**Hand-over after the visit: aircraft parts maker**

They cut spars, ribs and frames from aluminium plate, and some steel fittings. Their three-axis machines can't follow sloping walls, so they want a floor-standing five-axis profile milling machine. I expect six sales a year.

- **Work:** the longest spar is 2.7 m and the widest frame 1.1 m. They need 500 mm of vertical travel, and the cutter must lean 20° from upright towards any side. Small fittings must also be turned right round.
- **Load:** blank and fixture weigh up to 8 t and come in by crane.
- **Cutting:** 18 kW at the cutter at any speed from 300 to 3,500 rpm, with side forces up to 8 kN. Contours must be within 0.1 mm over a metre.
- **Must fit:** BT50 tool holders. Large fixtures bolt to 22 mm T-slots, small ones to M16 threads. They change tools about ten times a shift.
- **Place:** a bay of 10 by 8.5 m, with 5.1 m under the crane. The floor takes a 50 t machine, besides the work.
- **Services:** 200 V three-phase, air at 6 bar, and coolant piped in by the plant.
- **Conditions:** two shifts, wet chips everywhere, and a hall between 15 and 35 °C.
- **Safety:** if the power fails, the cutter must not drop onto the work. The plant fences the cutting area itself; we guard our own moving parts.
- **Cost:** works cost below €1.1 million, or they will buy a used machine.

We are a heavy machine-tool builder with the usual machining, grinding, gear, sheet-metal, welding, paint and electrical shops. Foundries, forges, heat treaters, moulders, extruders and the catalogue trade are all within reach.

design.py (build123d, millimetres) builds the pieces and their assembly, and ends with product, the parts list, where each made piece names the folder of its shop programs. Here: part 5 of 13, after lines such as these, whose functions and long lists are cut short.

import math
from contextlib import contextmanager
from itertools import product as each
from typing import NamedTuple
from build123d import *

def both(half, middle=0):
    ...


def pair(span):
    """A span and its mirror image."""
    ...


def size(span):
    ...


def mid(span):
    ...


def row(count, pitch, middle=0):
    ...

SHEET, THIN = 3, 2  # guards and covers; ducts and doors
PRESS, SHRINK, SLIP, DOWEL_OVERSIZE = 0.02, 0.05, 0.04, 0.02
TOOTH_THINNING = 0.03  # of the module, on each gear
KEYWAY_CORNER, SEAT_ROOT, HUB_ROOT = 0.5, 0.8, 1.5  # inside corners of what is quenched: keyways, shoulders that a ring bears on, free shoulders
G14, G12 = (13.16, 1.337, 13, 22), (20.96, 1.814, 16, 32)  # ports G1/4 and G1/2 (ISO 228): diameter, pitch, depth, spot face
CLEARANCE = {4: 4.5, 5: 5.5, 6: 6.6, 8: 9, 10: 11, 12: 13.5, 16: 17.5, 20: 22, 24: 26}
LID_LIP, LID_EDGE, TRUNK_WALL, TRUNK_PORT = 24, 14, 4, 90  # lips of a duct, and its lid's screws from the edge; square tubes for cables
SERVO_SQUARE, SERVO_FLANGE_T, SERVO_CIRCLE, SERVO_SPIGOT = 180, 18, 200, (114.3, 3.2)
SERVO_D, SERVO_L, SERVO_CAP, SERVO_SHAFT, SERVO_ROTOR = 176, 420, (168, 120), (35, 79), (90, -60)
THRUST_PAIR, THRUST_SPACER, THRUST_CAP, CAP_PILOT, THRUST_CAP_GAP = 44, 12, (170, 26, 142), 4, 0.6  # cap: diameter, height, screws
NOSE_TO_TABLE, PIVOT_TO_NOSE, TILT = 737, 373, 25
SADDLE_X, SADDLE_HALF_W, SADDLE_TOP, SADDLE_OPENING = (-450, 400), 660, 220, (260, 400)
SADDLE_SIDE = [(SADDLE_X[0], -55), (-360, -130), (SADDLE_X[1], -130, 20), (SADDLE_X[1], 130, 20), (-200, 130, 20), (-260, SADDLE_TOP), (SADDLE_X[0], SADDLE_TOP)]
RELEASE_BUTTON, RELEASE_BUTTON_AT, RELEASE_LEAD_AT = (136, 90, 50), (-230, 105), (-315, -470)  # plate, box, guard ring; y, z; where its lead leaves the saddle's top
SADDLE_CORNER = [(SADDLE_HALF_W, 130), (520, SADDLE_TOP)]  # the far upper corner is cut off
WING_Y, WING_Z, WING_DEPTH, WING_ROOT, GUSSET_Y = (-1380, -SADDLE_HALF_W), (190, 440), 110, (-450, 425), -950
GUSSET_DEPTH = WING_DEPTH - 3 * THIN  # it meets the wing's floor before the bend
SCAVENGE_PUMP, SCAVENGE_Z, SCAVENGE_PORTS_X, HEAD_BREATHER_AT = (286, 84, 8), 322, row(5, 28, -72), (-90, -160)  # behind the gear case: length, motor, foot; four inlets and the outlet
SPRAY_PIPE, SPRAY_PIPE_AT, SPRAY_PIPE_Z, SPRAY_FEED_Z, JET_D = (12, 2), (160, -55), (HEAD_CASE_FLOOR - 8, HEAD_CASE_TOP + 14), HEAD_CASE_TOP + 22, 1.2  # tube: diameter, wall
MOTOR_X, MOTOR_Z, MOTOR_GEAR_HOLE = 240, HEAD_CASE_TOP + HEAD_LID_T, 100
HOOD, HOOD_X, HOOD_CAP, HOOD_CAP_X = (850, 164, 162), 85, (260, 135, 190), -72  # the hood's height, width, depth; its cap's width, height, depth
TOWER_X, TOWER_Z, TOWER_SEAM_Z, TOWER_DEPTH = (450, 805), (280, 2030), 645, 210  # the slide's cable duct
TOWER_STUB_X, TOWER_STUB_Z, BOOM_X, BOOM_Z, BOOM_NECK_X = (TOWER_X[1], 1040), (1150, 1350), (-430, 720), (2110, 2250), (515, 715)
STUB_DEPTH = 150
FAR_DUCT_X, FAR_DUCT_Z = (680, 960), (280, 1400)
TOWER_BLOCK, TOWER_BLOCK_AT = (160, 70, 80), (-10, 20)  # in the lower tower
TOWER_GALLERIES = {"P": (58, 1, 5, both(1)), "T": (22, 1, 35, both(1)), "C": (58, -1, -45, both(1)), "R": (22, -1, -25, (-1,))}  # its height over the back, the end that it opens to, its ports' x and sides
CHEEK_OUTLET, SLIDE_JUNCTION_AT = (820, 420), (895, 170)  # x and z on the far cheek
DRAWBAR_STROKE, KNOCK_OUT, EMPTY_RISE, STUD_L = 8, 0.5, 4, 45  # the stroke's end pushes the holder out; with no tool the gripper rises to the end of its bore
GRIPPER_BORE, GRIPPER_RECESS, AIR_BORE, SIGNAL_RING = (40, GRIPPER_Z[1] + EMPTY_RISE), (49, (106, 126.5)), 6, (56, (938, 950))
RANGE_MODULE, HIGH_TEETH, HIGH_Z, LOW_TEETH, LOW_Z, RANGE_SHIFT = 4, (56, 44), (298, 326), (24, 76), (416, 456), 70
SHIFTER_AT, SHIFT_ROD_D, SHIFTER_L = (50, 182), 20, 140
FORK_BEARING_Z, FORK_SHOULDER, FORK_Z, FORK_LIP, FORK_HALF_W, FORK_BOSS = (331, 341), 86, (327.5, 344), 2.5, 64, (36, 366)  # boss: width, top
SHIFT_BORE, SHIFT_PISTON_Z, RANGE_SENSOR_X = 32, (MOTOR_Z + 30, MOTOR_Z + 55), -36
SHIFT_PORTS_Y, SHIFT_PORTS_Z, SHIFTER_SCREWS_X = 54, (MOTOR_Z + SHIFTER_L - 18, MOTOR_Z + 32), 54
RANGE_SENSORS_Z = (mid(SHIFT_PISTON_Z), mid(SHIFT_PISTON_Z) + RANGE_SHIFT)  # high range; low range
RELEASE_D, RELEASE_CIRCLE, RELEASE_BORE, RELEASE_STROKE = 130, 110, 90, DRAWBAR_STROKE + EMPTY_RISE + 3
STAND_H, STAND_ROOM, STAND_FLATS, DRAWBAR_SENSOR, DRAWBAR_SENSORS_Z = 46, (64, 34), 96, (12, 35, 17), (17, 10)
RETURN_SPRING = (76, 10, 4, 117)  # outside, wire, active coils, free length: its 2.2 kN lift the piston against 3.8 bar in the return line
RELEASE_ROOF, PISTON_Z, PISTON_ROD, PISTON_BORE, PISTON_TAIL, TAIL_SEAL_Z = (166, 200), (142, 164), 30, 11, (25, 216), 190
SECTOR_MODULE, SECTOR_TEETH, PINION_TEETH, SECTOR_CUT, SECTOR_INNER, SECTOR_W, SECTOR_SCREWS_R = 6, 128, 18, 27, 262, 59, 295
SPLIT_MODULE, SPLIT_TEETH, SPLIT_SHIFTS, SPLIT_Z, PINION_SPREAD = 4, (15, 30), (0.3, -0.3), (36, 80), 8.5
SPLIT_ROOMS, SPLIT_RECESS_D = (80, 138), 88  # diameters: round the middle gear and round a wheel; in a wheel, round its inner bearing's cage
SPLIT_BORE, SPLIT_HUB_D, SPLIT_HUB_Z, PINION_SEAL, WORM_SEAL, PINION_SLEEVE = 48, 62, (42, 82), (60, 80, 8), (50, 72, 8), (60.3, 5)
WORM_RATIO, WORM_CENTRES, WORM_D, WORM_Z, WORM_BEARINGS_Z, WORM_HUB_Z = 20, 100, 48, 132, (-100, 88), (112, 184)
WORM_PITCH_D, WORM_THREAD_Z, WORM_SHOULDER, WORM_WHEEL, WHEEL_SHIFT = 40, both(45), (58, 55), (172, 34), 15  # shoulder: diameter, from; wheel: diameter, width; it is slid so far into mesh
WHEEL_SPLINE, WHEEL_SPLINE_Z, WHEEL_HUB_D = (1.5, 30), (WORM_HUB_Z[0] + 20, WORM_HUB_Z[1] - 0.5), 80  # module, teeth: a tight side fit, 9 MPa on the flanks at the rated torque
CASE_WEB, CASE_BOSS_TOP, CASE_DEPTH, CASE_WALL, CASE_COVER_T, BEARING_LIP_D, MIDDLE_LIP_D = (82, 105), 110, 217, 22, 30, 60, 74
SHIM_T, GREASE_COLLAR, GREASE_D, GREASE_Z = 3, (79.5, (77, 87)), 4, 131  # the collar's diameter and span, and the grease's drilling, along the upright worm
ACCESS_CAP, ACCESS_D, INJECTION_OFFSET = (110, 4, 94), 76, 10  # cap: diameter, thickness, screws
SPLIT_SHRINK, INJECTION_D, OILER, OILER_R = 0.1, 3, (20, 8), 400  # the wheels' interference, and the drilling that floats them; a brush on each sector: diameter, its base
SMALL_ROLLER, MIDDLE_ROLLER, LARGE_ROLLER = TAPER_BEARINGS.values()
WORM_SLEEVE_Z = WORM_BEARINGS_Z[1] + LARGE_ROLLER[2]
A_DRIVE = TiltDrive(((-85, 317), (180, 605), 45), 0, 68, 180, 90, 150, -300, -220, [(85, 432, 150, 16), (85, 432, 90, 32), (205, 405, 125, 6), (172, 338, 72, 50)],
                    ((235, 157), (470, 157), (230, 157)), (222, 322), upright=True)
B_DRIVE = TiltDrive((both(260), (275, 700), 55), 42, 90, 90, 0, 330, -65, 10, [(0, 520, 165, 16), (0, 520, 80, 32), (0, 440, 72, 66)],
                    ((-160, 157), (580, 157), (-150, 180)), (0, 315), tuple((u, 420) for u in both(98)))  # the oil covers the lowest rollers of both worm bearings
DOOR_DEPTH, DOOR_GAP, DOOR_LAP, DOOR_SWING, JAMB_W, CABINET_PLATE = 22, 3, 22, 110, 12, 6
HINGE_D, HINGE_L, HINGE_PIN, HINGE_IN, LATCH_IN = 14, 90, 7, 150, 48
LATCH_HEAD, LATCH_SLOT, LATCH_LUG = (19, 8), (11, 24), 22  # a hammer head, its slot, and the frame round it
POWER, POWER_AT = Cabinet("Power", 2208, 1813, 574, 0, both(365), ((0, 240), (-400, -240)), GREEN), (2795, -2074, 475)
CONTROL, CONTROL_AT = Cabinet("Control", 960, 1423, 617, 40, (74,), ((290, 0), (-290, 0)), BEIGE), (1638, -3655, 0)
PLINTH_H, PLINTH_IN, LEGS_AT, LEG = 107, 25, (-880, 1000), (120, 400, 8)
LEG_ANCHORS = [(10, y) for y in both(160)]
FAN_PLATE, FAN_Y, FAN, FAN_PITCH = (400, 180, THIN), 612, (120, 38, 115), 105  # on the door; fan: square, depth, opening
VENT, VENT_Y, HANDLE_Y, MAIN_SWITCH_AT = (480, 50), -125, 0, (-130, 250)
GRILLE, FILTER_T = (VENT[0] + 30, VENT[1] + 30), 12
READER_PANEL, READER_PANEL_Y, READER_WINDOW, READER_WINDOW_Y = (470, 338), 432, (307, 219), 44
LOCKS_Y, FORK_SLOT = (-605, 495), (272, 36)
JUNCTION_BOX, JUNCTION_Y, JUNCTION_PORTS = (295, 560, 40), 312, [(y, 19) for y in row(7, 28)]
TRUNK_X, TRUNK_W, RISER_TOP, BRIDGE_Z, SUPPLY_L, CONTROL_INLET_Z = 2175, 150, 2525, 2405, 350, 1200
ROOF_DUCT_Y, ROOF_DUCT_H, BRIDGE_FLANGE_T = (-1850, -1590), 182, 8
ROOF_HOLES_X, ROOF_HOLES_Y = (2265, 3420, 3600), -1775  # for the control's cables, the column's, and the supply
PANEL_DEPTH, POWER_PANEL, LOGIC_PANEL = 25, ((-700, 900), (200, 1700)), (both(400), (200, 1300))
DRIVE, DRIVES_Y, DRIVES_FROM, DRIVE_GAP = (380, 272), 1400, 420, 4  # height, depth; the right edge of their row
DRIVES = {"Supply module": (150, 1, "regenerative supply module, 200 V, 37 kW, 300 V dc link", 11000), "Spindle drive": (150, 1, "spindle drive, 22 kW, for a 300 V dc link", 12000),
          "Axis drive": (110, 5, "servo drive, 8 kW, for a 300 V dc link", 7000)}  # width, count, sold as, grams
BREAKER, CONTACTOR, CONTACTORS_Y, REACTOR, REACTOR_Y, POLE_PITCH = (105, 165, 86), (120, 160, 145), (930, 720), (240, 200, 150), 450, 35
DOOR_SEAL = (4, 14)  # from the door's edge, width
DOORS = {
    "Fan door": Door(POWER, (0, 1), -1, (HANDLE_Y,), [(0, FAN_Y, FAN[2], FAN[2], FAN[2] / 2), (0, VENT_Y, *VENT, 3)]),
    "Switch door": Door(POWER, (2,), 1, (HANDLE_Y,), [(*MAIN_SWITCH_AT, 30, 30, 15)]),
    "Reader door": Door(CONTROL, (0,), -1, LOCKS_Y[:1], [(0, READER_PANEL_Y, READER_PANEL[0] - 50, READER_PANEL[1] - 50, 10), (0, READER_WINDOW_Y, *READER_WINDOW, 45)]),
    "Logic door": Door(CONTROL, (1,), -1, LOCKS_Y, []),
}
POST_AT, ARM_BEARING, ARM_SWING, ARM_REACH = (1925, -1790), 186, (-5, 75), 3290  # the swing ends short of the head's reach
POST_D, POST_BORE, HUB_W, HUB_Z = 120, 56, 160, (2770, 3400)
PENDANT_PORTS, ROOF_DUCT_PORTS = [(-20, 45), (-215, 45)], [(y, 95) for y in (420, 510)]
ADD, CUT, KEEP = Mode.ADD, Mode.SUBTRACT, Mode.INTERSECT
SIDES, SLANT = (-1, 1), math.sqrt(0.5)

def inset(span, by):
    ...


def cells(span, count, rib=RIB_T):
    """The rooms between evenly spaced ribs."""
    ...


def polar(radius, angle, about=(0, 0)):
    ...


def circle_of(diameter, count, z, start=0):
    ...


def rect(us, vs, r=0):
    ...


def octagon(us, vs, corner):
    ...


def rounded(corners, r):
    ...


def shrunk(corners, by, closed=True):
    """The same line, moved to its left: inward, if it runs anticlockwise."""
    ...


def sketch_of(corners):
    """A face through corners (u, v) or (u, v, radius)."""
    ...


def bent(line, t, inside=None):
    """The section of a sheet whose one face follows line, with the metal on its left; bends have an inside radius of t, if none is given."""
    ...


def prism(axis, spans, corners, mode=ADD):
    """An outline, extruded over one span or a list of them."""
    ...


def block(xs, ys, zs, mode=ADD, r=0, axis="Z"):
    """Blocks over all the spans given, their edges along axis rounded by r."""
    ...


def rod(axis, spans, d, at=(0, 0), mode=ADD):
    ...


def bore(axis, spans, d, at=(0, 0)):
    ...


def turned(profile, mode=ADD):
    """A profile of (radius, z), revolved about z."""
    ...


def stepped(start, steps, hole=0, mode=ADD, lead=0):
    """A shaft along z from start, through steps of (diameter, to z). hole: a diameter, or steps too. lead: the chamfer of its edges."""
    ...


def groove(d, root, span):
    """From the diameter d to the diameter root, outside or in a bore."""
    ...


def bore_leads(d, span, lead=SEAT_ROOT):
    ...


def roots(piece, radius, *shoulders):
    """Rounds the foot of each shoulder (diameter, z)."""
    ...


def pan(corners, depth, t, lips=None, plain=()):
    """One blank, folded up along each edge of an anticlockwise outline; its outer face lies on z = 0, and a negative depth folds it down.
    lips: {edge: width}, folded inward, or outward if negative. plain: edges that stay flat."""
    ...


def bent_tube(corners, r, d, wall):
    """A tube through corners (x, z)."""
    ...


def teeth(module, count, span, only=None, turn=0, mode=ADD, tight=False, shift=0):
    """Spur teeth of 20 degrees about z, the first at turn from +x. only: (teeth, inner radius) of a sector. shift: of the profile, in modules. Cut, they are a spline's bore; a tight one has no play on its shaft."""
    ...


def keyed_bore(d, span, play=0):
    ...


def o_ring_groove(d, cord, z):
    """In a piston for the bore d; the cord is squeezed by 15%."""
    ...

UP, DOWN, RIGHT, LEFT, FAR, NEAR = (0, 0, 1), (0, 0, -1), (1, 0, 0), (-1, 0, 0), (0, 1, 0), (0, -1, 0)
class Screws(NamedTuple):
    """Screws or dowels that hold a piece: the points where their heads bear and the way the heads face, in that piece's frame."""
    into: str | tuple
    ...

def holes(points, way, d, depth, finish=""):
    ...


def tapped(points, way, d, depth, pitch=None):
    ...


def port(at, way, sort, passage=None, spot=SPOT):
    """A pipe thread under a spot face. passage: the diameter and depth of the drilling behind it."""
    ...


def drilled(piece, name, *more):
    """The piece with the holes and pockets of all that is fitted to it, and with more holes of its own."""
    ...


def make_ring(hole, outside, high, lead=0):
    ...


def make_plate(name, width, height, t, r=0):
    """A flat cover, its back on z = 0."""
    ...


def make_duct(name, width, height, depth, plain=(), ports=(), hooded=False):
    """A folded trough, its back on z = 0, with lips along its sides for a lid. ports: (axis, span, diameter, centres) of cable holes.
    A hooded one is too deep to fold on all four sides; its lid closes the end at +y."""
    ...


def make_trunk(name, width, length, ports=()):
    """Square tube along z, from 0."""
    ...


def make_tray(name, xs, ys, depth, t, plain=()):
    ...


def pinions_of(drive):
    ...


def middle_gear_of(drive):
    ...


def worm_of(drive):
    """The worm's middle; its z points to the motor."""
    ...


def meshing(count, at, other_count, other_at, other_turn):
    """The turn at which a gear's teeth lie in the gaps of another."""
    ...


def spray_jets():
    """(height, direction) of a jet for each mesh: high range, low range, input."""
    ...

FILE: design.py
def make_spray_pipe():
    """Bonded into the lid; the case's floor closes its lower end."""
    d, wall = SPRAY_PIPE
    with BuildPart() as pipe:
        stepped(SPRAY_PIPE_Z[0], [(d, SPRAY_PIPE_Z[1])], d - 2 * wall)
        return drilled(pipe, "Spray pipe", *(holes((way.X * d / 2, way.Y * d / 2, z), tuple(-way), JET_D, 2 * wall) for z, way in spray_jets()))


SCAVENGE_AXIS = SCAVENGE_PUMP[1] / 2 + 4


def make_scavenge_pump():
    """Its foot is z = 0; the ports face +y."""
    length, motor, foot = SCAVENGE_PUMP
    axis = (0, SCAVENGE_AXIS)
    with BuildPart() as pump:
        block(both(length / 2 + 22), both(30), (0, foot), r=8)
        block((-length / 2, 3), both(32), (foot, motor - 6), r=8, axis="X")
        rod("X", (3, length / 2), motor, axis)
        rod("Y", (0, SCAVENGE_AXIS), 20, [(x, axis[1]) for x in SCAVENGE_PORTS_X])
        bore("Y", (20, SCAVENGE_AXIS), 10, [(x, axis[1]) for x in SCAVENGE_PORTS_X])
        block((58, 108), (0, SCAVENGE_AXIS + 10), both(20, axis[1]), r=5, axis="Y")  # terminal box
        return drilled(pump, "Scavenge pump")


def make_shift_cylinder():
    """Its two switches read the piston's magnet through the unbroken barrel, and the spindle only creeps until a range is fully in;
    pilot check valves at its ports lock the gears in either range."""
    with BuildPart() as cylinder:
        block(both(SHIFTER_SCREWS_X + 11), both(25), (MOTOR_Z, MOTOR_Z + 15), r=10)
        rod("Z", (MOTOR_Z, MOTOR_Z + SHIFTER_L), 46)
        block(both(15), (0, SHIFT_PORTS_Y - 6), inset(sorted(SHIFT_PORTS_Z), -12), r=3, axis="Y")
        rod("Y", (0, SHIFT_PORTS_Y), 20, [(0, z) for z in SHIFT_PORTS_Z])
        rod("Z", [both(5, z) for z in RANGE_SENSORS_Z], 48)  # the switches' bands
        block((RANGE_SENSOR_X, 0), both(6), [both(12, z) for z in RANGE_SENSORS_Z], r=2, axis="X")
        stepped(MOTOR_Z, [(SHIFT_ROD_D + 0.05, SHIFT_PISTON_Z[0]), (SHIFT_BORE + 0.05, SHIFT_PISTON_Z[1] + RANGE_SHIFT)], mode=CUT)
        return drilled(cylinder, "Shift cylinder")


def make_shift_rod():
    with BuildPart() as piston:
        stepped(FORK_BOSS[1] - 26, [(16, FORK_BOSS[1]), (SHIFT_ROD_D, SHIFT_PISTON_Z[0]), (SHIFT_BORE, SHIFT_PISTON_Z[1])])
    return piston.part


def make_release_stand():
    """Carries the drawbar's two sensors, and stops the piston."""
    with BuildPart() as stand:
        stepped(0, [(RELEASE_D, STAND_H), (RELEASE_BORE - SLIP, STAND_H + CAP_PILOT)], [STAND_ROOM, (PISTON_ROD + 1, STAND_H + CAP_PILOT)], lead=0.5)
        block(both(RELEASE_D), pair((STAND_FLATS / 2, RELEASE_D)), (0, STAND_H), CUT)
        return drilled(stand, "Release stand", holes(circle_of(RELEASE_CIRCLE, 4, STAND_H, 45), DOWN, CLEARANCE[10], STAND_H))


RELEASE_PORT = (-29, 0, RELEASE_ROOF[1])


def make_release_cylinder():
    with BuildPart() as cylinder:
        stepped(STAND_H, [(RELEASE_D, RELEASE_ROOF[1])], [(RELEASE_BORE, RELEASE_ROOF[0]), (PISTON_TAIL[0], RELEASE_ROOF[1])], lead=1.5)
        return drilled(cylinder, "Release cylinder", port(RELEASE_PORT, DOWN, G14, (8, size(RELEASE_ROOF)), 0))


def make_release_piston():
    """It stands clear of the turning drawbar; air for the taper comes down through it."""
    (tail, top), tip = PISTON_TAIL, SIGNAL_RING[1][1] - PIVOT_TO_NOSE - MOTOR_Z + RELEASE_STROKE - DRAWBAR_STROKE
    with BuildPart() as piston:
        stepped(tip, [(PISTON_ROD, STAND_H + CAP_PILOT + RELEASE_STROKE), (54, PISTON_Z[0]), (RELEASE_BORE - 2 * SLIP, PISTON_Z[1]), (36, RELEASE_ROOF[0]), (tail - 3 * PRESS, top)], lead=1)
        o_ring_groove(RELEASE_BORE, 4, mid(PISTON_Z))
        o_ring_groove(tail, 2, TAIL_SEAL_Z)
        return drilled(piston, "Release piston", port((0, 0, top), DOWN, G14, (PISTON_BORE, top - mid(PISTON_Z)), 0), holes((0, 0, tip), UP, PISTON_BORE, mid(PISTON_Z) - tip))


def make_return_spring():
    outside, wire, *_ = RETURN_SPRING
    return make_ring(outside - 2 * wire, outside, PISTON_Z[0] - STAND_H - CAP_PILOT)


def make_release_valve():
    """Its banjo stud stands in the cylinder's port; pressure and return come from above."""
    with BuildPart() as valve:
        stepped(-11, [(G14[0], 0), (20, 24)])
        block((-22, 14), both(34), (24, 70), r=3)
        rod("Z", (70, 135), 34, (-4, 0))
        bore("Z", (-11, 40), 6)
    return valve.part


# ---- Tilt drives
SECTOR_JACKS = [(*polar(SECTOR_SCREWS_R + 40, turn), SECTOR_W) for turn in row(3, 33)]  # screws in these lift it off its dowels


def make_sector():
    with BuildPart() as sector:
        teeth(SECTOR_MODULE, SECTOR_TEETH, (0, SECTOR_W), (SECTOR_CUT, SECTOR_INNER))
        return drilled(sector, "Sector", tapped(SECTOR_JACKS, DOWN, 10, 25), holes(SECTOR_JACKS, DOWN, 8.5, SECTOR_W))


def pinion_span(drive):
    return (drive.sector_z + 3, drive.sector_z + SECTOR_W + 2)


def make_pinion_shaft(drive):
    """Oil that is pumped into it floats the wheel on its seat, to set the preload or to restore it after wear.
    A's port is in the toothed end, which stands free; B's lies under a window of the cover, on the side away from the worm wheel."""
    seat, end, wheel = drive.pinion_bearing_z, CASE_WEB[0] + SMALL_ROLLER[2], SPLIT_BORE + SPLIT_SHRINK
    mouth, way = ((INJECTION_OFFSET, 0, end), DOWN) if drive.windows else ((0, 0, pinion_span(drive)[0]), UP)
    injection = tapped(mouth, way, 8, 14) + holes(mouth, way, 5, abs(mouth[2] - mid(SPLIT_HUB_Z)) + 3) + holes((wheel / 2, 0, mid(SPLIT_HUB_Z)), LEFT, INJECTION_D, wheel / 2 - mouth[0])
    with BuildPart() as shaft:
        teeth(SECTOR_MODULE, PINION_TEETH, pinion_span(drive))
        stepped(pinion_span(drive)[0], [(PINION_SEAL[0], seat), (50 + PRESS, seat + LARGE_ROLLER[2] - 1), (49, SPLIT_HUB_Z[0] - 1), (wheel, SPLIT_HUB_Z[1]), (40 + PRESS, end)], lead=0.8)
        roots(shaft, HUB_ROOT, (PINION_SEAL[0], pinion_span(drive)[1]))
        roots(shaft, SEAT_ROOT, (50 + PRESS, seat), (40 + PRESS, SPLIT_HUB_Z[1]))
        return drilled(shaft, f"{'B' if drive.back else 'A'} pinion shaft", injection)


def make_pinion_sleeve():
    """On an A pinion shaft, between its inner bearing and its wheel."""
    d, wall = PINION_SLEEVE
    return make_ring(d - 2 * wall, d, SPLIT_HUB_Z[0] - A_DRIVE.pinion_bearing_z - LARGE_ROLLER[2])


def make_split_wheel():
    with BuildPart() as wheel:
        teeth(SPLIT_MODULE, SPLIT_TEETH[1], SPLIT_Z, shift=SPLIT_SHIFTS[1])
        rod("Z", SPLIT_HUB_Z, SPLIT_HUB_D)
        bore("Z", (SPLIT_Z[0], SPLIT_HUB_Z[0]), SPLIT_RECESS_D)
        roots(wheel, SEAT_ROOT, (SPLIT_RECESS_D, SPLIT_HUB_Z[0]), (SPLIT_HUB_D, SPLIT_Z[1]))
        bore("Z", SPLIT_HUB_Z, SPLIT_BORE)
        bore_leads(SPLIT_BORE, SPLIT_HUB_Z, 0.6)
        turned(rect((SPLIT_BORE / 2 - 1, SPLIT_BORE / 2 + 0.8), both(INJECTION_D / 2, mid(SPLIT_HUB_Z)), 0.5), CUT)  # spreads the oil
    return wheel.part


def make_middle_shaft():
    seat, neck = MIDDLE_ROLLER[0] + PRESS, SMALL_ROLLER[0] + 0.5  # the spline's hob runs out over the neck
    with BuildPart() as shaft:
        teeth(SPLIT_MODULE, SPLIT_TEETH[0], SPLIT_Z, shift=SPLIT_SHIFTS[0])
        stepped(SPLIT_Z[0], [(52, WORM_HUB_Z[0] - MIDDLE_ROLLER[2]), (seat, WORM_HUB_Z[0] - 2), (neck, WHEEL_SPLINE_Z[1] - 1), (SMALL_ROLLER[0] + PRESS, WORM_HUB_Z[1] + SMALL_ROLLER[2])], lead=0.8)
        roots(shaft, HUB_ROOT, (neck, WORM_HUB_Z[0] - 2))
        teeth(*WHEEL_SPLINE, WHEEL_SPLINE_Z)
    return shaft.part


def make_bearing_shim():
    """Behind a cup: ground at assembly to the measured room, for 0.02 to 0.05 of preload on the pair."""
    return make_ring(BEARING_LIP_D, SMALL_ROLLER[1] - 0.2, SHIM_T)


def make_worm(drive):
    """Its thread is drawn at the pitch diameter."""
    (far, near), end = WORM_BEARINGS_Z, drive.motor_reach - 5
    with BuildPart() as worm:
        stepped(far, [(40 + PRESS, far + SMALL_ROLLER[2]), (WORM_D, WORM_THREAD_Z[0]), (WORM_PITCH_D, WORM_THREAD_Z[1]), (WORM_D, WORM_SHOULDER[1]), (WORM_SHOULDER[0], near),
                      (50 + PRESS, WORM_SLEEVE_Z), (50, end)], lead=0.8)
        if drive.upright:  # a collar keeps the grease up in its bearing
            rod("Z", GREASE_COLLAR[1], GREASE_COLLAR[0])
        keyed_bore(SERVO_SHAFT[0], (drive.motor_reach - SERVO_SHAFT[1] - 2, end), PRESS)
    return worm.part


def make_worm_sleeve(drive):
    """Between the worm's bearing and the motor's spigot: ground to length, it preloads the worm's bearings, and holds the seal."""
    start, end = WORM_SLEEVE_Z, drive.motor_reach - SERVO_SPIGOT[1]
    with BuildPart() as sleeve:
        stepped(start, [(LARGE_ROLLER[1] - SLIP, end)], [(79, start + 2), (WORM_SEAL[1], start + 4 + WORM_SEAL[2]), (65, end)], lead=0.5)
        o_ring_groove(LARGE_ROLLER[1], 2, start + 18)
        if drive.upright:  # grease passes round its lower end, and in over the rollers
            groove(LARGE_ROLLER[1] + 1, LARGE_ROLLER[1] - 3, (start, GREASE_Z + 3))
            return drilled(sleeve, "A worm sleeve", *(holes((side * (LARGE_ROLLER[1] - 3) / 2, 0, start + 2.5), (-side, 0, 0), 2.5, 8) for side in SIDES))
    return sleeve.part


def make_grease_nipple():
    with BuildPart() as nipple:
        stepped(-6, [(6, 0), (4, 7), (6.5, 10)], lead=0.8)
        prism("Z", (0, 3), [p[:2] for p in circle_of(8, 6, 0)])
        bore("Z", (-6, 10), 2)
    return nipple.part


def make_worm_wheel():
    """Its throat is drawn at the pitch line."""
    d, width = WORM_WHEEL
    with BuildPart() as wheel:
        rod("Z", both(width / 2, WORM_Z), d)
        with Locations((0, 0, WORM_Z)):
            Torus(WORM_CENTRES, WORM_PITCH_D / 2 + 0.3, mode=CUT)
        rod("Z", inset(WORM_HUB_Z, 3), WHEEL_HUB_D)
        rod("Z", WORM_HUB_Z, BEARING_LIP_D)
        teeth(*WHEEL_SPLINE, WORM_HUB_Z, mode=CUT, tight=True)
    return wheel.part


def case_corners(drive):
    """The middle of its wall, at each corner."""
    return shrunk(octagon(*drive.outline), CASE_WALL / 2)


def cover_screws(case, drive):
    """Two on each long side, so that they stand evenly round the rim."""
    corners, sunk = [Vector(*at) for at in case_corners(drive)], 12
    places = [a + (b - a) * share for a, b in zip(corners[::2], corners[1::2]) for share in (0.22, 0.78)]
    return Screws(case, "Cap", 10, 35, CASE_COVER_T - sunk, [(at.X, at.Y, CASE_DEPTH + CASE_COVER_T - sunk) for at in places], sunk=sunk)


A_CASE_FEET, B_CASE_FEET = [(-25, 270), (250, 250), (-5, 440), (268, 530)], list(each(both(295), (64, 128)))
A_CASE_DOWELS, B_CASE_DOWELS = [(60, 245), (200, 556)], [(u, 96) for u in both(295)]


def case_dowels(drive, z):
    return [(u, mid(drive.outline[1]) - 60, z) for u in inset(drive.outline[0], CASE_WALL / 2)]


def worm_bores(drive):
    """(diameter, floor) along the worm, from the motor's flange."""
    far, near = WORM_BEARINGS_Z
    return [(BEARING_LIP_D, far - 3), (SMALL_ROLLER[1], far), (80, 60), (LARGE_ROLLER[1], near), (SERVO_SPIGOT[0], drive.motor_reach - 5)]

def cast_tilt_case(drive):
    outline, worm, reach, far = octagon(*drive.outline), worm_of(drive), drive.motor_reach, WORM_BEARINGS_Z[0]
    low, flange = CASE_WEB[0] - WORM_Z, (max(-SERVO_SQUARE / 2, drive.back - WORM_Z), CASE_DEPTH - WORM_Z)
    prism("Z", (drive.back, CASE_DEPTH), rounded(outline, 25))
    prism("Z", [(drive.back, CASE_WEB[0]), (CASE_WEB[1], CASE_DEPTH)], rounded(shrunk(outline, CASE_WALL), 20), CUT)
    rod("Z", (CASE_WEB[1], CASE_BOSS_TOP), MIDDLE_ROLLER[1] + 25, middle_gear_of(drive))
    for zs, xs, half in (((far - 16, far + 20), (low, 50), 47), ((75, reach - 22), (-60, 60), 58), ((reach - 22 - 70 * bool(drive.back), reach), flange, SERVO_SQUARE / 2)):
        extrude(worm * Pos(0, 0, zs[0]) * sketch_of(rect(xs, both(half))), amount=size(zs))
    extrude(worm * Pos(0, 0, 60) * Face(Wire.make_circle(40)), amount=reach - 60, mode=CUT)
    bore("Z", (CASE_BOSS_TOP, CASE_DEPTH), WORM_WHEEL[0] + 10, middle_gear_of(drive))
    if drive.back:  # stands on a foot, and has bosses behind its pinions' shims
        rod("Z", (CASE_WEB[1], CASE_BOSS_TOP), COVER_BOSS_D, pinions_of(drive))
        block(both(200), (SADDLE_TOP, drive.outline[1][0]), (drive.back, 150))
        block(both(320), (SADDLE_TOP, SADDLE_TOP + 30), (drive.back, 150))
        block(cells(both(178), 2, CASE_WALL), (SADDLE_TOP, drive.outline[1][0]), inset((drive.back, 150), CASE_WALL), CUT, 15, "Y")
    else:  # a wall round the spur gears seals on the slide's cheek
        behind = (0, CASE_WEB[0])
        rod("Z", behind, 56, A_CASE_FEET + A_CASE_DOWELS)
        for wall, mode in ((32, ADD), (0, CUT)):
            rod("Z", behind, SPLIT_ROOMS[1] + wall, pinions_of(drive), mode)
            rod("Z", behind, SPLIT_ROOMS[0] + wall, middle_gear_of(drive), mode)


def make_tilt_case(name, drive):
    """The spur gears lie behind its web, the worm set in front."""
    _, seat, width, _ = SMALL_ROLLER
    with BuildPart() as case:
        cast_tilt_case(drive)
        for d, floor in worm_bores(drive):
            extrude(worm_of(drive) * Pos(0, 0, floor) * Face(Wire.make_circle(d / 2)), amount=drive.motor_reach - floor, mode=CUT)
        bore("Z", (CASE_WEB[0], CASE_BOSS_TOP if drive.back else CASE_WEB[1]), BEARING_LIP_D, pinions_of(drive))
        bore("Z", CASE_WEB, MIDDLE_LIP_D, middle_gear_of(drive))
        bore("Z", (CASE_WEB[0], CASE_WEB[0] + width + SHIM_T * bool(drive.back)), seat, pinions_of(drive))
        bore("Z", (WORM_HUB_Z[0] - MIDDLE_ROLLER[2], WORM_HUB_Z[0]), MIDDLE_ROLLER[1], middle_gear_of(drive))
        return drilled(case, name, holes((*drive.oil_hole, CASE_WEB[1]), DOWN, 16, size(CASE_WEB)))


COVER_BOSS_D = 92


def cast_tilt_cover(drive):
    top = CASE_DEPTH + CASE_COVER_T
    prism("Z", (CASE_DEPTH, top), rounded(octagon(*drive.outline), 25))
    for u, v, d, high in drive.caps:
        revolve(Pos(u, v) * (Plane.XZ * sketch_of([(0, top), (d / 2, top), (d / 2, top + high, min(6, high / 2)), (0, top + high)])), Axis((u, v, 0), UP))
    rod("Z", (WORM_HUB_Z[1], CASE_DEPTH), COVER_BOSS_D, middle_gear_of(drive))
    for at in drive.windows:
        bore("Z", (CASE_DEPTH, top), ACCESS_D, at)


def make_tilt_cover(name, drive):
    """Carries the worm wheel's outer bearing, so it lies iron on iron, on flange sealant."""
    _, seat, width, _ = SMALL_ROLLER
    with BuildPart() as cover:
        cast_tilt_cover(drive)
        bore("Z", (WORM_HUB_Z[1], WORM_HUB_Z[1] + width + SHIM_T), seat, middle_gear_of(drive))
        bore("Z", (WORM_HUB_Z[1], CASE_DEPTH - 5), BEARING_LIP_D, middle_gear_of(drive))
        return drilled(cover, name, holes([(*at, CASE_DEPTH + CASE_COVER_T) for at in drive.windows], DOWN, ACCESS_CAP[0] + 2, ACCESS_CAP[1], "flat"))


def make_access_cap():
    """Lies flush in the B case's cover, on flange sealant; screws in its two threads lift it out."""
    d, t, circle = ACCESS_CAP
    with BuildPart() as cap:
        rod("Z", (0, t), d)
        return drilled(cap, "Access cap", tapped(circle_of(circle, 2, t, 45), DOWN, 6, t))


def cast_b_bearing_plate():
    prism("Z", (0, B_DRIVE.back), rounded(octagon(*B_DRIVE.outline), 25))
    bore("Z", (0, B_DRIVE.back), PINION_SEAL[1], pinions_of(B_DRIVE))


BRUSH_FEED = (0, B_DRIVE.outline[1][0], 18)  # a drilling to the stud of the sector's brush
SPLIT_ROOMS_Z = (B_DRIVE.pinion_bearing_z + LARGE_ROLLER[3], B_DRIVE.back)  # round the spur gears the plate is sunk to the cups' rims


def make_b_bearing_plate():
    with BuildPart() as plate:
        cast_b_bearing_plate()
        bore("Z", (B_DRIVE.pinion_bearing_z, B_DRIVE.back), LARGE_ROLLER[1], pinions_of(B_DRIVE))
        bore("Z", SPLIT_ROOMS_Z, SPLIT_ROOMS[0], middle_gear_of(B_DRIVE))
        bore("Z", SPLIT_ROOMS_Z, SPLIT_ROOMS[1], pinions_of(B_DRIVE))
        return drilled(plate, "B bearing plate", port(BRUSH_FEED, FAR, G14, (6.5, OILER_R + 2 - BRUSH_FEED[1]), 0))


def split_turn(drive, k):
    """Of pinion k, and of its wheel on it. The two are wound against each other until all play is taken up: they bear on opposite flanks of sector and middle gear."""
    at, wound = pinions_of(drive)[k], SIDES[k] * math.degrees(2 * TOOTH_THINNING)
    pinion = meshing(PINION_TEETH, at, SECTOR_TEETH, (0, 0), drive.bearing) + wound / PINION_TEETH
    away, tooth = Vector(at) - Vector(middle_gear_of(drive)), 360 / PINION_TEETH
    pinion += round((math.degrees(math.atan2(away.Y, away.X)) - pinion) / tooth) * tooth  # its port looks away from the worm wheel
    return pinion, meshing(SPLIT_TEETH[1], at, SPLIT_TEETH[0], middle_gear_of(drive), drive.bearing) - wound / SPLIT_TEETH[1] - pinion


def make_sector_oiler():
    """A metering unit on a stud, with a round brush that lies on the sector's teeth; oil comes in at either end."""
    d, base = OILER
    with BuildPart() as oiler:
        stepped(-14, [(8, 0), (d - 4, base), (d, base + SECTOR_W - 8)], lead=0.6)
    return oiler.part


# ---- Ducts and fittings on the head
def make_release_button():
    """Frees the tool while the other hand holds it."""
    plate, box, ring = RELEASE_BUTTON
    with BuildPart() as station:
        block(both(plate / 2), both(plate / 2), (0, SHEET), r=6)
        block(both(box / 2), both(box / 2), (SHEET, 40), r=6)
        rod("Z", (40, 56), ring)
        bore("Z", (40, 56), ring - 10)
        rod("Z", (40, 52), ring - 16)
        return drilled(station, "Release button")


def make_saddle_front():
    """Closes the saddle's front and the wing duct; its chin covers the recess of the trunnion's cap. In the head's frame."""
    (face, low), (back, under) = SADDLE_SIDE[:2]
    with BuildPart() as front:
        prism("X", (face - SHEET, face), [(-SADDLE_HALF_W, low + 5), (SADDLE_HALF_W, low + 5), *SADDLE_CORNER, (WING_ROOT[0], SADDLE_TOP), WING_ROOT, (WING_Y[1], WING_ROOT[1]),
                                          (WING_Y[1], WING_Z[1]), (WING_Y[0], WING_Z[1], 4), (WING_Y[0], WING_Z[0], 4), (GUSSET_Y, WING_Z[0])])
        prism("Y", both(SADDLE_HALF_W), bent([(back, under - 1), (face, low - 1), (face, low + 5)], SHEET))
        return drilled(front, "Saddle front")


def make_wing_gusset():
    """The strut under the wing, a folded triangle with a tab for the saddle; u is -y."""
    with BuildPart() as gusset:
        pan([(SADDLE_HALF_W + 2 * THIN, SADDLE_SIDE[0][1] + 8), (-GUSSET_Y, WING_Z[0] - 8), (-GUSSET_Y - 6, WING_Z[0]), (SADDLE_HALF_W + 2 * THIN, WING_Z[0])], GUSSET_DEPTH, THIN, plain=(1, 2, 3))
        prism("Y", (50, WING_Z[0]), bent([(SADDLE_HALF_W, 60), (SADDLE_HALF_W, 0), (SADDLE_HALF_W + 3 * THIN, 0)], THIN))
        return drilled(gusset, "Wing gusset")


def make_wing_duct():
    return make_duct("Wing duct", *WING, ports=[
        ("X", (0, WING[0]), 34, WING_GLANDS),  # conduits
        ("X", (0, WING[0]), 24, [in_wing(*at) for at in WING_PORTS]),  # hoses
        ("X", (-WING[0], 0), 25, WING_TOP_GLANDS),  # conduits from the tower
        ("Y", (-WING[1], 0), 80, (0, WING[2] / 2)),  # to the wing root
    ])


def make_wing_root():
    return make_duct("Wing root", size(WING_ROOT_SPANS[1]), size(WING_ROOT_SPANS[0]), WING[2], ports=[
        ("Y", (0, WING[1]), 80, (mid(WING_ROOT_SPANS[1]) - mid(WING_Z), WING[2] / 2)),  # to the wing duct
        ("Z", (0, THIN), 16, WING_OUTLETS),  # lines to the head
    ])


def make_head_hood():
    return make_duct("Head hood", *HOOD, hooded=True, ports=[
        ("X", both(HOOD[0] / 2), RELEASE_D + 2, (0, HOOD_X)),  # round the release stand; air to the motor
        ("Z", (0, THIN), 70, (MOTOR_LEADS_Z - HOOD[0] / 2, 0)),  # the motor's leads
        ("Z", (0, THIN), 18, HOOD_OUTLETS),  # hoses to the cylinders
    ])


def make_hood_cap():
    return make_duct("Hood cap", *HOOD_CAP, hooded=True, ports=[
        ("Y", (-HOOD_CAP[1], 0), 50, HOOD_PORTS),  # hoses from the boom
        ("Y", (-HOOD_CAP[1], 0), 90, (-HOOD_CAP_X, HOOD_CAP[2] / 2)),  # down to the hood
    ])


def make_lower_tower():
    return make_duct("Lower tower", *DUCTS["Lower tower"], plain=(2,), ports=[("Y", (-TOWER_Z[1], 0), 20, TOWER_FOOT_PORTS), ("Y", (-TOWER_Z[1], 0), 34, TOWER_FOOT_GLANDS)])


def make_upper_tower():
    return make_duct("Upper tower", *DUCTS["Upper tower"], plain=(0,), ports=[
        ("Y", (0, TOWER_Z[1]), 140, (0, 105)),  # to the boom's neck
        ("X", (0, TOWER_X[1]), 110, (mid(TOWER_STUB_Z) - mid(TOWER_PARTS["Upper tower"][1]), TOWER_DEPTH - STUB_DEPTH / 2)),  # to the stub
        ("X", (-TOWER_X[1], 0), 25, TOWER_GLANDS),  # conduits
        ("X", (-TOWER_X[1], 0), 34, TOWER_HOSES),  # hoses
        ("Z", (0, THIN), 28, (CROSSING[0] - mid(TOWER_X), CROSSING[1] - mid(TOWER_PARTS["Upper tower"][1]))),  # across to the far duct
    ])


def make_tower_stub():
    return make_duct("Tower stub", *DUCTS["Tower stub"], ports=[
        ("Y", (-TOWER_Z[1], 0), 50, STUB_PORTS),  # hoses from the column
        ("X", (-TOWER_X[1], 0), 110, (0, STUB_DEPTH / 2)),  # to the tower
    ])


def make_boom_neck():
    return make_trunk("Boom neck", size(BOOM_NECK_X), BOOM_Z[0] - TOWER_Z[1])


def make_hose_boom():
    return make_duct("Hose boom", *DUCTS["Hose boom"], hooded=True, ports=[
        ("Y", (-TOWER_Z[1], 0), 50, BOOM_PORTS),  # hoses to the hood
        ("Y", (-TOWER_Z[1], 0), 140, (mid(BOOM_NECK_X) - mid(BOOM_X), 105)),  # to its neck
    ])


def make_far_duct():
    return make_duct("Far duct", *DUCTS["Far duct"], ports=[
        ("Y", (-TOWER_Z[1], 0), 12, FAR_DUCT_PORTS),  # sensor leads
        ("Z", (0, THIN), 28, (mid(FAR_DUCT_X) - CROSSING[0], CROSSING[1] - mid(FAR_DUCT_Z))),  # across to the tower
        ("Z", (0, THIN), 20, (mid(FAR_DUCT_X) - CHEEK_OUTLET[0], CHEEK_OUTLET[1] - mid(FAR_DUCT_Z))),  # way oil
    ])


def make_manifold(name, sizes, ports, *drillings):
    """A block of hose ports, which face down; its top is z = 0."""
    with BuildPart() as manifold:
        block(both(sizes[0] / 2), both(sizes[1] / 2), (-sizes[2], 0))
        return drilled(manifold, name, *(port((*at, -sizes[2]), UP, G12, (10, 40), 0) for at in ports), *drillings)


def make_wing_manifold():
    """Leads each line straight up into the wing."""
    return make_manifold("Wing manifold", WING_MANIFOLD, WING_PORTS, *(port((*at, 0), DOWN, G14, (10, WING_MANIFOLD[2] - 38), 0) for at in WING_PORTS))


def make_slide_manifold():
    """The inlets' galleries take coolant to the last port and the spindle's oil to the first; that oil's return leaves at the back."""
    (half, back, high), (feed, (x, y), coolant) = (CASE_MANIFOLD[0] / 2, CASE_MANIFOLD[1] / 2, CASE_MANIFOLD[2]), CASE_PORTS
    galleries = [port((half, *at), LEFT, G12, (14, half - to[0] + 8), 0) for at, to in zip(CASE_INLETS, (coolant, feed))]
    oil = holes((x, y, -high), UP, 10, high + CASE_OIL_Z + 5) + port((x, back, CASE_OIL_Z), NEAR, G14, (8, back - y), 0)
    return make_manifold("Slide manifold", CASE_MANIFOLD, CASE_PORTS, *galleries, oil)


def make_conduit_clamp():
    """On a stud M8, for two conduits along x."""
    with BuildPart() as clamp:
        rod("Z", (-14, 0), 8)
        block(both(15), both(24), (0, CONDUIT_LANES[1] + 22), r=6, axis="X")
        bore("X", both(15), 34, [(0, z) for z in CONDUIT_LANES])
    return clamp.part


WING_MANIFOLD, WING_MANIFOLD_AT, WING_PORTS = (90, 200, 80), (-398, -1120), [(0, y) for y in row(3, 50)]
CASE_MANIFOLD, CASE_MANIFOLD_AT, CASE_PORTS = (170, 95, 85), (75, -1052), [(-42, 24), (0, -24), (42, -24)]
CONDUIT_CLAMP_AT, CONDUIT_LANES, TOWER_FOOT_GLANDS = (30, -68), (28, 68), [(-130, 76), (-75, 36)]  # the B servo's cables pass behind the manifold
CASE_INLETS, CASE_OIL_Z, WING_GLANDS, WING_TOP_GLANDS = [(y, -45) for y in both(24)], -17, [(310, 55), (250, 55)], [(-310, 60), (-260, 60)]
WING_OUTLETS = [(20, y) for y in row(5, 28, -14)]
TOWER_GLANDS, TOWER_HOSES = [(-110, 160), (-210, 160)], [(-570, 178), (-480, 126)]
NOZZLES_AT, NOZZLE_D, NOZZLE_LINE = [(-70, y) for y in both(155)], G14[0], [(0, 12), (0, -190), (105, -330)]  # G1/4


def make_tower_block():
    """Two circuits that don't meet: hydraulic oil (P, T) for the range and release valves, and the chiller's oil (C, R) for jacket and gear jets."""
    (length, width, high), drillings = TOWER_BLOCK, []
    for z, end, x, sides in TOWER_GALLERIES.values():
        drillings.append(port((end * length / 2, 0, z), (-end, 0, 0), G12, (14, length / 2 - end * x + 10), 0))
        drillings += [port((x, side * width / 2, z), (0, -side, 0), G14, (8, width / 2), 0) for side in sides]
    with BuildPart() as manifold:
        block(both(length / 2), both(width / 2), (0, high))
        return drilled(manifold, "Tower block", *drillings)


def make_coolant_nozzle():
    """Points to the cutter, which lies at +x."""
    with BuildPart() as nozzle:
        bent_tube(NOZZLE_LINE, 120, NOZZLE_D, 3.4)
    return nozzle.part


def make_solenoid_valve():
    """On its subplate, which lies on z = 0."""
    with BuildPart() as valve:
        block(both(70), both(57), (0, 30), r=5)
        block(both(48), both(36), (30, 105), r=6)
        rod("X", both(140), 74, (0, 68))
        rod("X", both(152), 32, (0, 68))
        block(pair((70, 105)), (30, 72), both(16, 68), r=3)
        return drilled(valve, "Solenoid valve")


# ---- Cabinets
def jambs_of(cabinet):
    edge = cabinet.width / 2 - SHEET - JAMB_W / 2
    return [-edge, *cabinet.seams, edge]


def room_of(cabinet):
    return (cabinet.sill + CABINET_PLATE, cabinet.height - CABINET_PLATE)


def doors_of(cabinet):
    return [inset(span, JAMB_W / 2 + DOOR_GAP) for span in zip(jambs_of(cabinet), jambs_of(cabinet)[1:])]


def eyes_of(cabinet):
    return [(x, z - cabinet.depth / 2) for x, z in cabinet.eyes]


def make_cabinet_shell(cabinet, ports=()):
    """Back and sides. ports: (x span, diameter, (y, z)) of cable holes in the sides."""
    half = cabinet.width / 2
    with BuildPart() as shell:
        prism("Y", (0, room_of(cabinet)[1]), bent([(-half, 0), (-half, -cabinet.depth), (half, -cabinet.depth), (half, 0)], SHEET))
        if cabinet.sill:
            block(both(half), (0, FORK_SLOT[1]), both(FORK_SLOT[0] / 2, -cabinet.depth / 2), CUT)
        for port in ports:
            bore("X", *port)
        return drilled(shell, f"{cabinet.name} shell")


def make_cabinet_floor(cabinet):
    with BuildPart() as floor:
        xs, back = both(cabinet.width / 2 - SHEET), SHEET - cabinet.depth
        prism("Y", (cabinet.sill, room_of(cabinet)[0]), [(xs[0], back, SHEET), (xs[1], back, SHEET), (xs[1], 0), (xs[0], 0)])
        return drilled(floor, f"{cabinet.name} floor")


def make_cabinet_roof(cabinet, ports=()):
    ys = (room_of(cabinet)[1], cabinet.height)
    with BuildPart() as roof:
        block(both(cabinet.width / 2), ys, (-cabinet.depth, 0), r=2 * SHEET, axis="Y")
        for d, at in ports:
            bore("Y", ys, d, at)
        return drilled(roof, f"{cabinet.name} roof", holes([(x, ys[1], z) for x, z in eyes_of(cabinet)], NEAR, CLEARANCE[20], CABINET_PLATE))


def make_power_shell():
    return make_cabinet_shell(POWER, [((-POWER.width, 0), 80, (JUNCTION_Y, -POWER.depth / 2))])


def make_power_roof():
    return make_cabinet_roof(POWER, [(POST_D, (POST_AT[0] - POWER_AT[0], POWER_AT[1] - POST_AT[1])), (110, [(x - POWER_AT[0], POWER_AT[1] - ROOF_HOLES_Y) for x in ROOF_HOLES_X])])


def make_control_shell():
    return make_cabinet_shell(CONTROL, [((-CONTROL.width, 0), 90, (1200, CONTROL_AT[0] - TRUNK_X))])


def make_cabinet_plinth():
    return make_tray("Cabinet plinth", both(POWER.width / 2 - PLINTH_IN), both(POWER.depth / 2 - PLINTH_IN), -PLINTH_H, 5)


def make_power_panel():
    return make_tray("Power panel", *POWER_PANEL, -PANEL_DEPTH, SHEET)


def make_logic_panel():
    return make_tray("Logic panel", *LOGIC_PANEL, -PANEL_DEPTH, SHEET)


def make_cabinet_frame(cabinet):
    """The doors close on it, and their latches catch behind its slotted lugs."""
    zs = (-DOOR_DEPTH - SHEET, -DOOR_DEPTH)
    lugs = [(mid(doors_of(cabinet)[bay]) + x, mid(room_of(cabinet)) + y, door.hinged) for door in DOORS.values() if door.cabinet is cabinet for bay in door.bays for x, y in latches_of(door)]
    with BuildPart() as frame:
        block(both(cabinet.width / 2 - SHEET), room_of(cabinet), zs)
        block([inset(door, DOOR_LAP) for door in doors_of(cabinet)], inset(room_of(cabinet), DOOR_GAP + DOOR_LAP), zs, CUT, 15)
        for x, y, hinged in lugs:
            block(tuple(sorted((x + hinged * LATCH_LUG, x - hinged * LATCH_IN))), both(LATCH_LUG + 4, y), zs, r=10)
            block(both(LATCH_SLOT[0] / 2, x), both(LATCH_SLOT[1] / 2, y), zs, CUT, 3)
    return frame.part


def make_jamb(cabinet):
    with BuildPart() as jamb:
        block(both(JAMB_W / 2), room_of(cabinet), (-DOOR_DEPTH, 0))
    return jamb.part


def leaf_of(door):
    return size(doors_of(door.cabinet)[door.bays[0]]), size(room_of(door.cabinet)) - 2 * DOOR_GAP


def latches_of(door):
    return [(door.hinged * (LATCH_IN - leaf_of(door)[0] / 2), y) for y in door.latches]


def make_door(name):
    """About the middle of its outer face."""
    door = DOORS[name]
    with BuildPart() as leaf:
        pan(rect(*(both(side / 2) for side in leaf_of(door))), -DOOR_DEPTH, THIN)
        for x, y, width, height, r in door.openings:
            block(both(width / 2, x), both(height / 2, y), (-THIN, 0), CUT, r)
        bore("Z", (-THIN, 0), 20, latches_of(door))
        return drilled(leaf, name)


def make_hinge_leaf(on_door):
    """Its pin runs along y over the door's gap; the door lies at +x."""
    axis, middle = (0, HINGE_D / 2 + 0.5), both(HINGE_L / 6)
    ys = inset(middle, 0.1) if on_door else pair((middle[1], HINGE_L / 2))
    with BuildPart() as leaf:
        rod("Y", ys, HINGE_D, axis)
        block((0, 24) if on_door else (-JAMB_W, 0), ys, (0, 3))
        if on_door:  # its lug meets the jamb when the door is open
            tip = 180 + math.degrees(math.asin(axis[1] / JAMB_W)) - DOOR_SWING
            prism("Y", ys, [axis, polar(JAMB_W, tip - 40, axis), polar(JAMB_W, tip, axis)])
        rod("Y", both(HINGE_L / 2), HINGE_PIN + 0.2 * on_door, axis, CUT if on_door else ADD)
    return leaf.part


def make_latch_housing():
    with BuildPart() as housing:
        turned([(6.1, -20), (10, -20), (10, 0), (15, 0), (13, 5), (6.1, 5)])
    return housing.part


def make_latch_spindle(lever):
    with BuildPart() as spindle:
        stepped(-DOOR_DEPTH - SHEET, [(LATCH_HEAD[1] - 0.5, 2 - DOOR_DEPTH), (12, 5.1), (22, 30 if lever else 8)])
        block(*(both(side / 2) for side in LATCH_HEAD), (-DOOR_DEPTH - SHEET - 6, -DOOR_DEPTH - SHEET), r=3.5)
        if lever:
            block(both(11), (-135, 11), (26, 40), r=10)
        else:
            block(both(1), both(11), (6, 8), CUT)
    return spindle.part


def make_latch_nut():
    with BuildPart() as nut:
        prism("Z", (0, 5), [p[:2] for p in circle_of(31, 6, 0)])
        bore("Z", (0, 5), 20)
    return nut.part


def make_pierced_plate(name, sizes, openings, r=4):
    """A flat plate on z = 0. openings: (spans in x, spans in y, radius)."""
    with BuildPart() as plate:
        block(both(sizes[0] / 2), both(sizes[1] / 2), (0, sizes[2]), r=r)
        for xs, ys, radius in openings:
            block(xs, ys, (0, sizes[2]), CUT, radius)
        return drilled(plate, name)


def make_fan_plate():
    return make_pierced_plate("Fan plate", FAN_PLATE, [(both(FAN[2] / 2), both(FAN[2] / 2), FAN[2] / 2)])


def make_vent_grille():
    return make_pierced_plate("Vent grille", (*GRILLE, THIN), [(cells(both(VENT[0] / 2), 4, 8), cells(both(VENT[1] / 2), 4, 7), 0)])


def make_reader_panel():
    return make_plate("Reader panel", *READER_PANEL, 4, r=6)


def make_reader_window():
    return make_plate("Reader window", READER_WINDOW[0] + 30, READER_WINDOW[1] + 30, 4, r=60)


def make_window_rim():
    with BuildPart() as rim:
        block(*(both(side / 2 + 12) for side in READER_WINDOW), (0, 4), r=57)
        block(*(both(side / 2) for side in READER_WINDOW), (0, 4), CUT, 45)
    return rim.part


def make_cabinet_fan():
    square, deep, opening = FAN
    with BuildPart() as fan:
        block(both(square / 2), both(square / 2), (-deep, 0), r=6)
        bore("Z", (-deep, 0), opening)
        rod("Z", (-deep + 2, 0), 56)
        with Locations((0, 0, -2.5)), PolarLocations(42, 4, 45):
            Box(34, 5, 5)
        for d in (71, 86, 101):  # finger guard
            stepped(-2, [(d + 2, 0)], d - 2)
        with Locations((0, 0, -21)), PolarLocations(37, 5):
            Box(30, 36, 1.5, rotation=(40, 0, 0))
        return drilled(fan, "Cabinet fan")


def make_main_switch_handle():
    with BuildPart() as handle:
        block(both(45), both(45), (0, 4), r=6)
        stepped(4, [(72, 22)])
        block(both(9), (-30, 55), (22, 52), r=8)
        stepped(-30, [(28, 0)], 15)  # takes the breaker's shaft as the door shuts
        return drilled(handle, "Main switch handle")


def make_eye_bolt():
    with BuildPart() as bolt:
        turned([(0, -30), (9, -30), (10, -29), (10, 0), (20, 0), (20, 7), (5, 13), (0, 13)])
        with Locations(Location((0, 0, 37), (90, 0, 0))):
            Torus(28, 8)
    return bolt.part


def make_cabinet_leg():
    width, deep, t = LEG
    top = POWER_AT[2] - 5
    with BuildPart() as leg:
        prism("Y", both(deep / 2), bent([(width / 2, top), (-width / 2, top), (-width / 2, 0), (width / 2, 0)], t, 1.5 * t))
        bore("Z", (0, t), CLEARANCE[12], LEG_ANCHORS)
    return leg.part


def make_door_seal(door):
    """As the shut door squeezes it."""
    outside = [both(side / 2 - DOOR_SEAL[0]) for side in leaf_of(door)]
    with BuildPart() as seal:
        block(*outside, (-DOOR_DEPTH, -THIN))
        block(*(inset(span, DOOR_SEAL[1]) for span in outside), (-DOOR_DEPTH, -THIN), CUT)
    return seal.part


def make_junction_box():
    return make_duct("Junction box", *JUNCTION_BOX, ports=[
        ("Z", (0, THIN), 80),  # into the cabinet
        ("X", (-JUNCTION_BOX[0], 0), 19, JUNCTION_PORTS),  # leads
    ])


def make_junction_box_lid():
    return make_plate("Junction box lid", *JUNCTION_BOX[:2], THIN)


def make_roof_duct():
    return make_duct("Roof duct", *ROOF_DUCT, ports=[
        ("Z", (0, THIN), 110, [(mid(ROOF_DUCT_Y) - ROOF_HOLES_Y, x - mid(ROOF_DUCT_X)) for x in ROOF_HOLES_X]),  # into the cabinet
        ("X", (0, ROOF_DUCT[0]), TRUNK_PORT, (TRUNK_X - mid(ROOF_DUCT_X), BRIDGE_Z - ROOF_Z)),  # to the bridge duct
        ("X", (-ROOF_DUCT[0], 0), 50, ROOF_DUCT_PORTS),  # hoses to the column
    ])


def make_roof_duct_lid():
    return make_plate("Roof duct lid", *ROOF_DUCT[:2], THIN)


def make_riser_duct():
    return make_trunk("Riser duct", TRUNK_W, RISER_TOP - SHEET, [(0, -1, CONTROL_INLET_Z), (0, 1, BRIDGE_Z), (1, 0, SUPPLY_Z)])


def make_riser_duct_lid():
    return make_plate("Riser duct lid", TRUNK_W, TRUNK_W, SHEET, 2 * TRUNK_WALL)


def make_bridge_duct():
    return make_trunk("Bridge duct", TRUNK_W, size(BRIDGE_Y))


def make_bridge_flange():
    inside = TRUNK_W - 2 * TRUNK_WALL
    return make_pierced_plate("Bridge flange", (inside, inside, BRIDGE_FLANGE_T), [(both(TRUNK_PORT / 2), both(TRUNK_PORT / 2), TRUNK_PORT / 2)], TRUNK_WALL)


def make_supply_duct():
    return make_trunk("Supply duct", TRUNK_W, SUPPLY_L)


def make_supply_duct_lid():
    return make_pierced_plate("Supply duct lid", (TRUNK_W, TRUNK_W, SHEET), [(both(22), both(22), 22)], 2 * TRUNK_WALL)


# ---- Switchgear and control
def switchgear(width, height, depth, poles, start=0):
    """A housing with a raised front, and a screw terminal for each pole above and below."""
    xs, shoulder = row(poles, min(POLE_PITCH, width / poles)), 0.7 * depth
    block(both(width / 2), both(height / 2), (start, shoulder))
    block(both(width / 2), both(0.3 * height), (shoulder, depth))
    bore("Y", pair((0.36 * height, height / 2)), 0.5 * (xs[1] - xs[0]), [(x, depth / 2) for x in xs])
    bore("Z", (shoulder - 4, shoulder), 0.4 * (xs[1] - xs[0]), list(each(xs, both(0.4 * height))))


def lugs_of(sizes):
    """Two fixing points on a diagonal, beside a housing."""
    return [(side * (sizes[0] / 2 + 10), side * 0.3 * sizes[1], SHEET) for side in SIDES]


def make_main_breaker():
    with BuildPart() as breaker:
        switchgear(*BREAKER, 3)
        block(both(BREAKER[0] / 2 + 20), both(0.4 * BREAKER[1]), (0, SHEET))
        stepped(BREAKER[2], [(70, BREAKER[2] + 40)])
        block(both(4), both(4), (0, POWER.depth - SHEET - PANEL_DEPTH - 8))  # its shaft to the door's handle
        return drilled(breaker, "Main breaker")


def make_main_contactor():
    with BuildPart() as contactor:
        switchgear(*CONTACTOR, 3)
        block(both(CONTACTOR[0] / 2 + 20), both(0.4 * CONTACTOR[1]), (0, SHEET))
        return drilled(contactor, "Main contactor")


def make_line_reactor():
    width, height, depth = REACTOR
    with BuildPart() as reactor:
        block(both(width / 2 + 20), both(height / 2), (0, SHEET))
        block(both(width / 2), pair((height / 2 - 40, height / 2)), (SHEET, depth - 35))  # yokes
        block([both(width / 6 - 3, x) for x in row(3, width / 3)], both(height / 2 - 40), (15, depth), r=20, axis="Y")  # coils
        return drilled(reactor, "Line reactor")


def make_drive(name):
    width, (height, depth) = DRIVES[name][0], DRIVE
    with BuildPart() as drive:
        block(both(width / 2), both(height / 2 + 22), (0, SHEET))
        block(both(width / 2), both(height / 2), (0, depth), r=4, axis="Y")
        block(both(width / 2 - 14), pair((height / 2 - 6, height / 2)), cells((20, 130), 6, 10), CUT)  # air slots
        block(both(width / 2 - 20), (-150, 60), (depth - 8, depth), CUT, 4)  # plugs
        return drilled(drive, name)
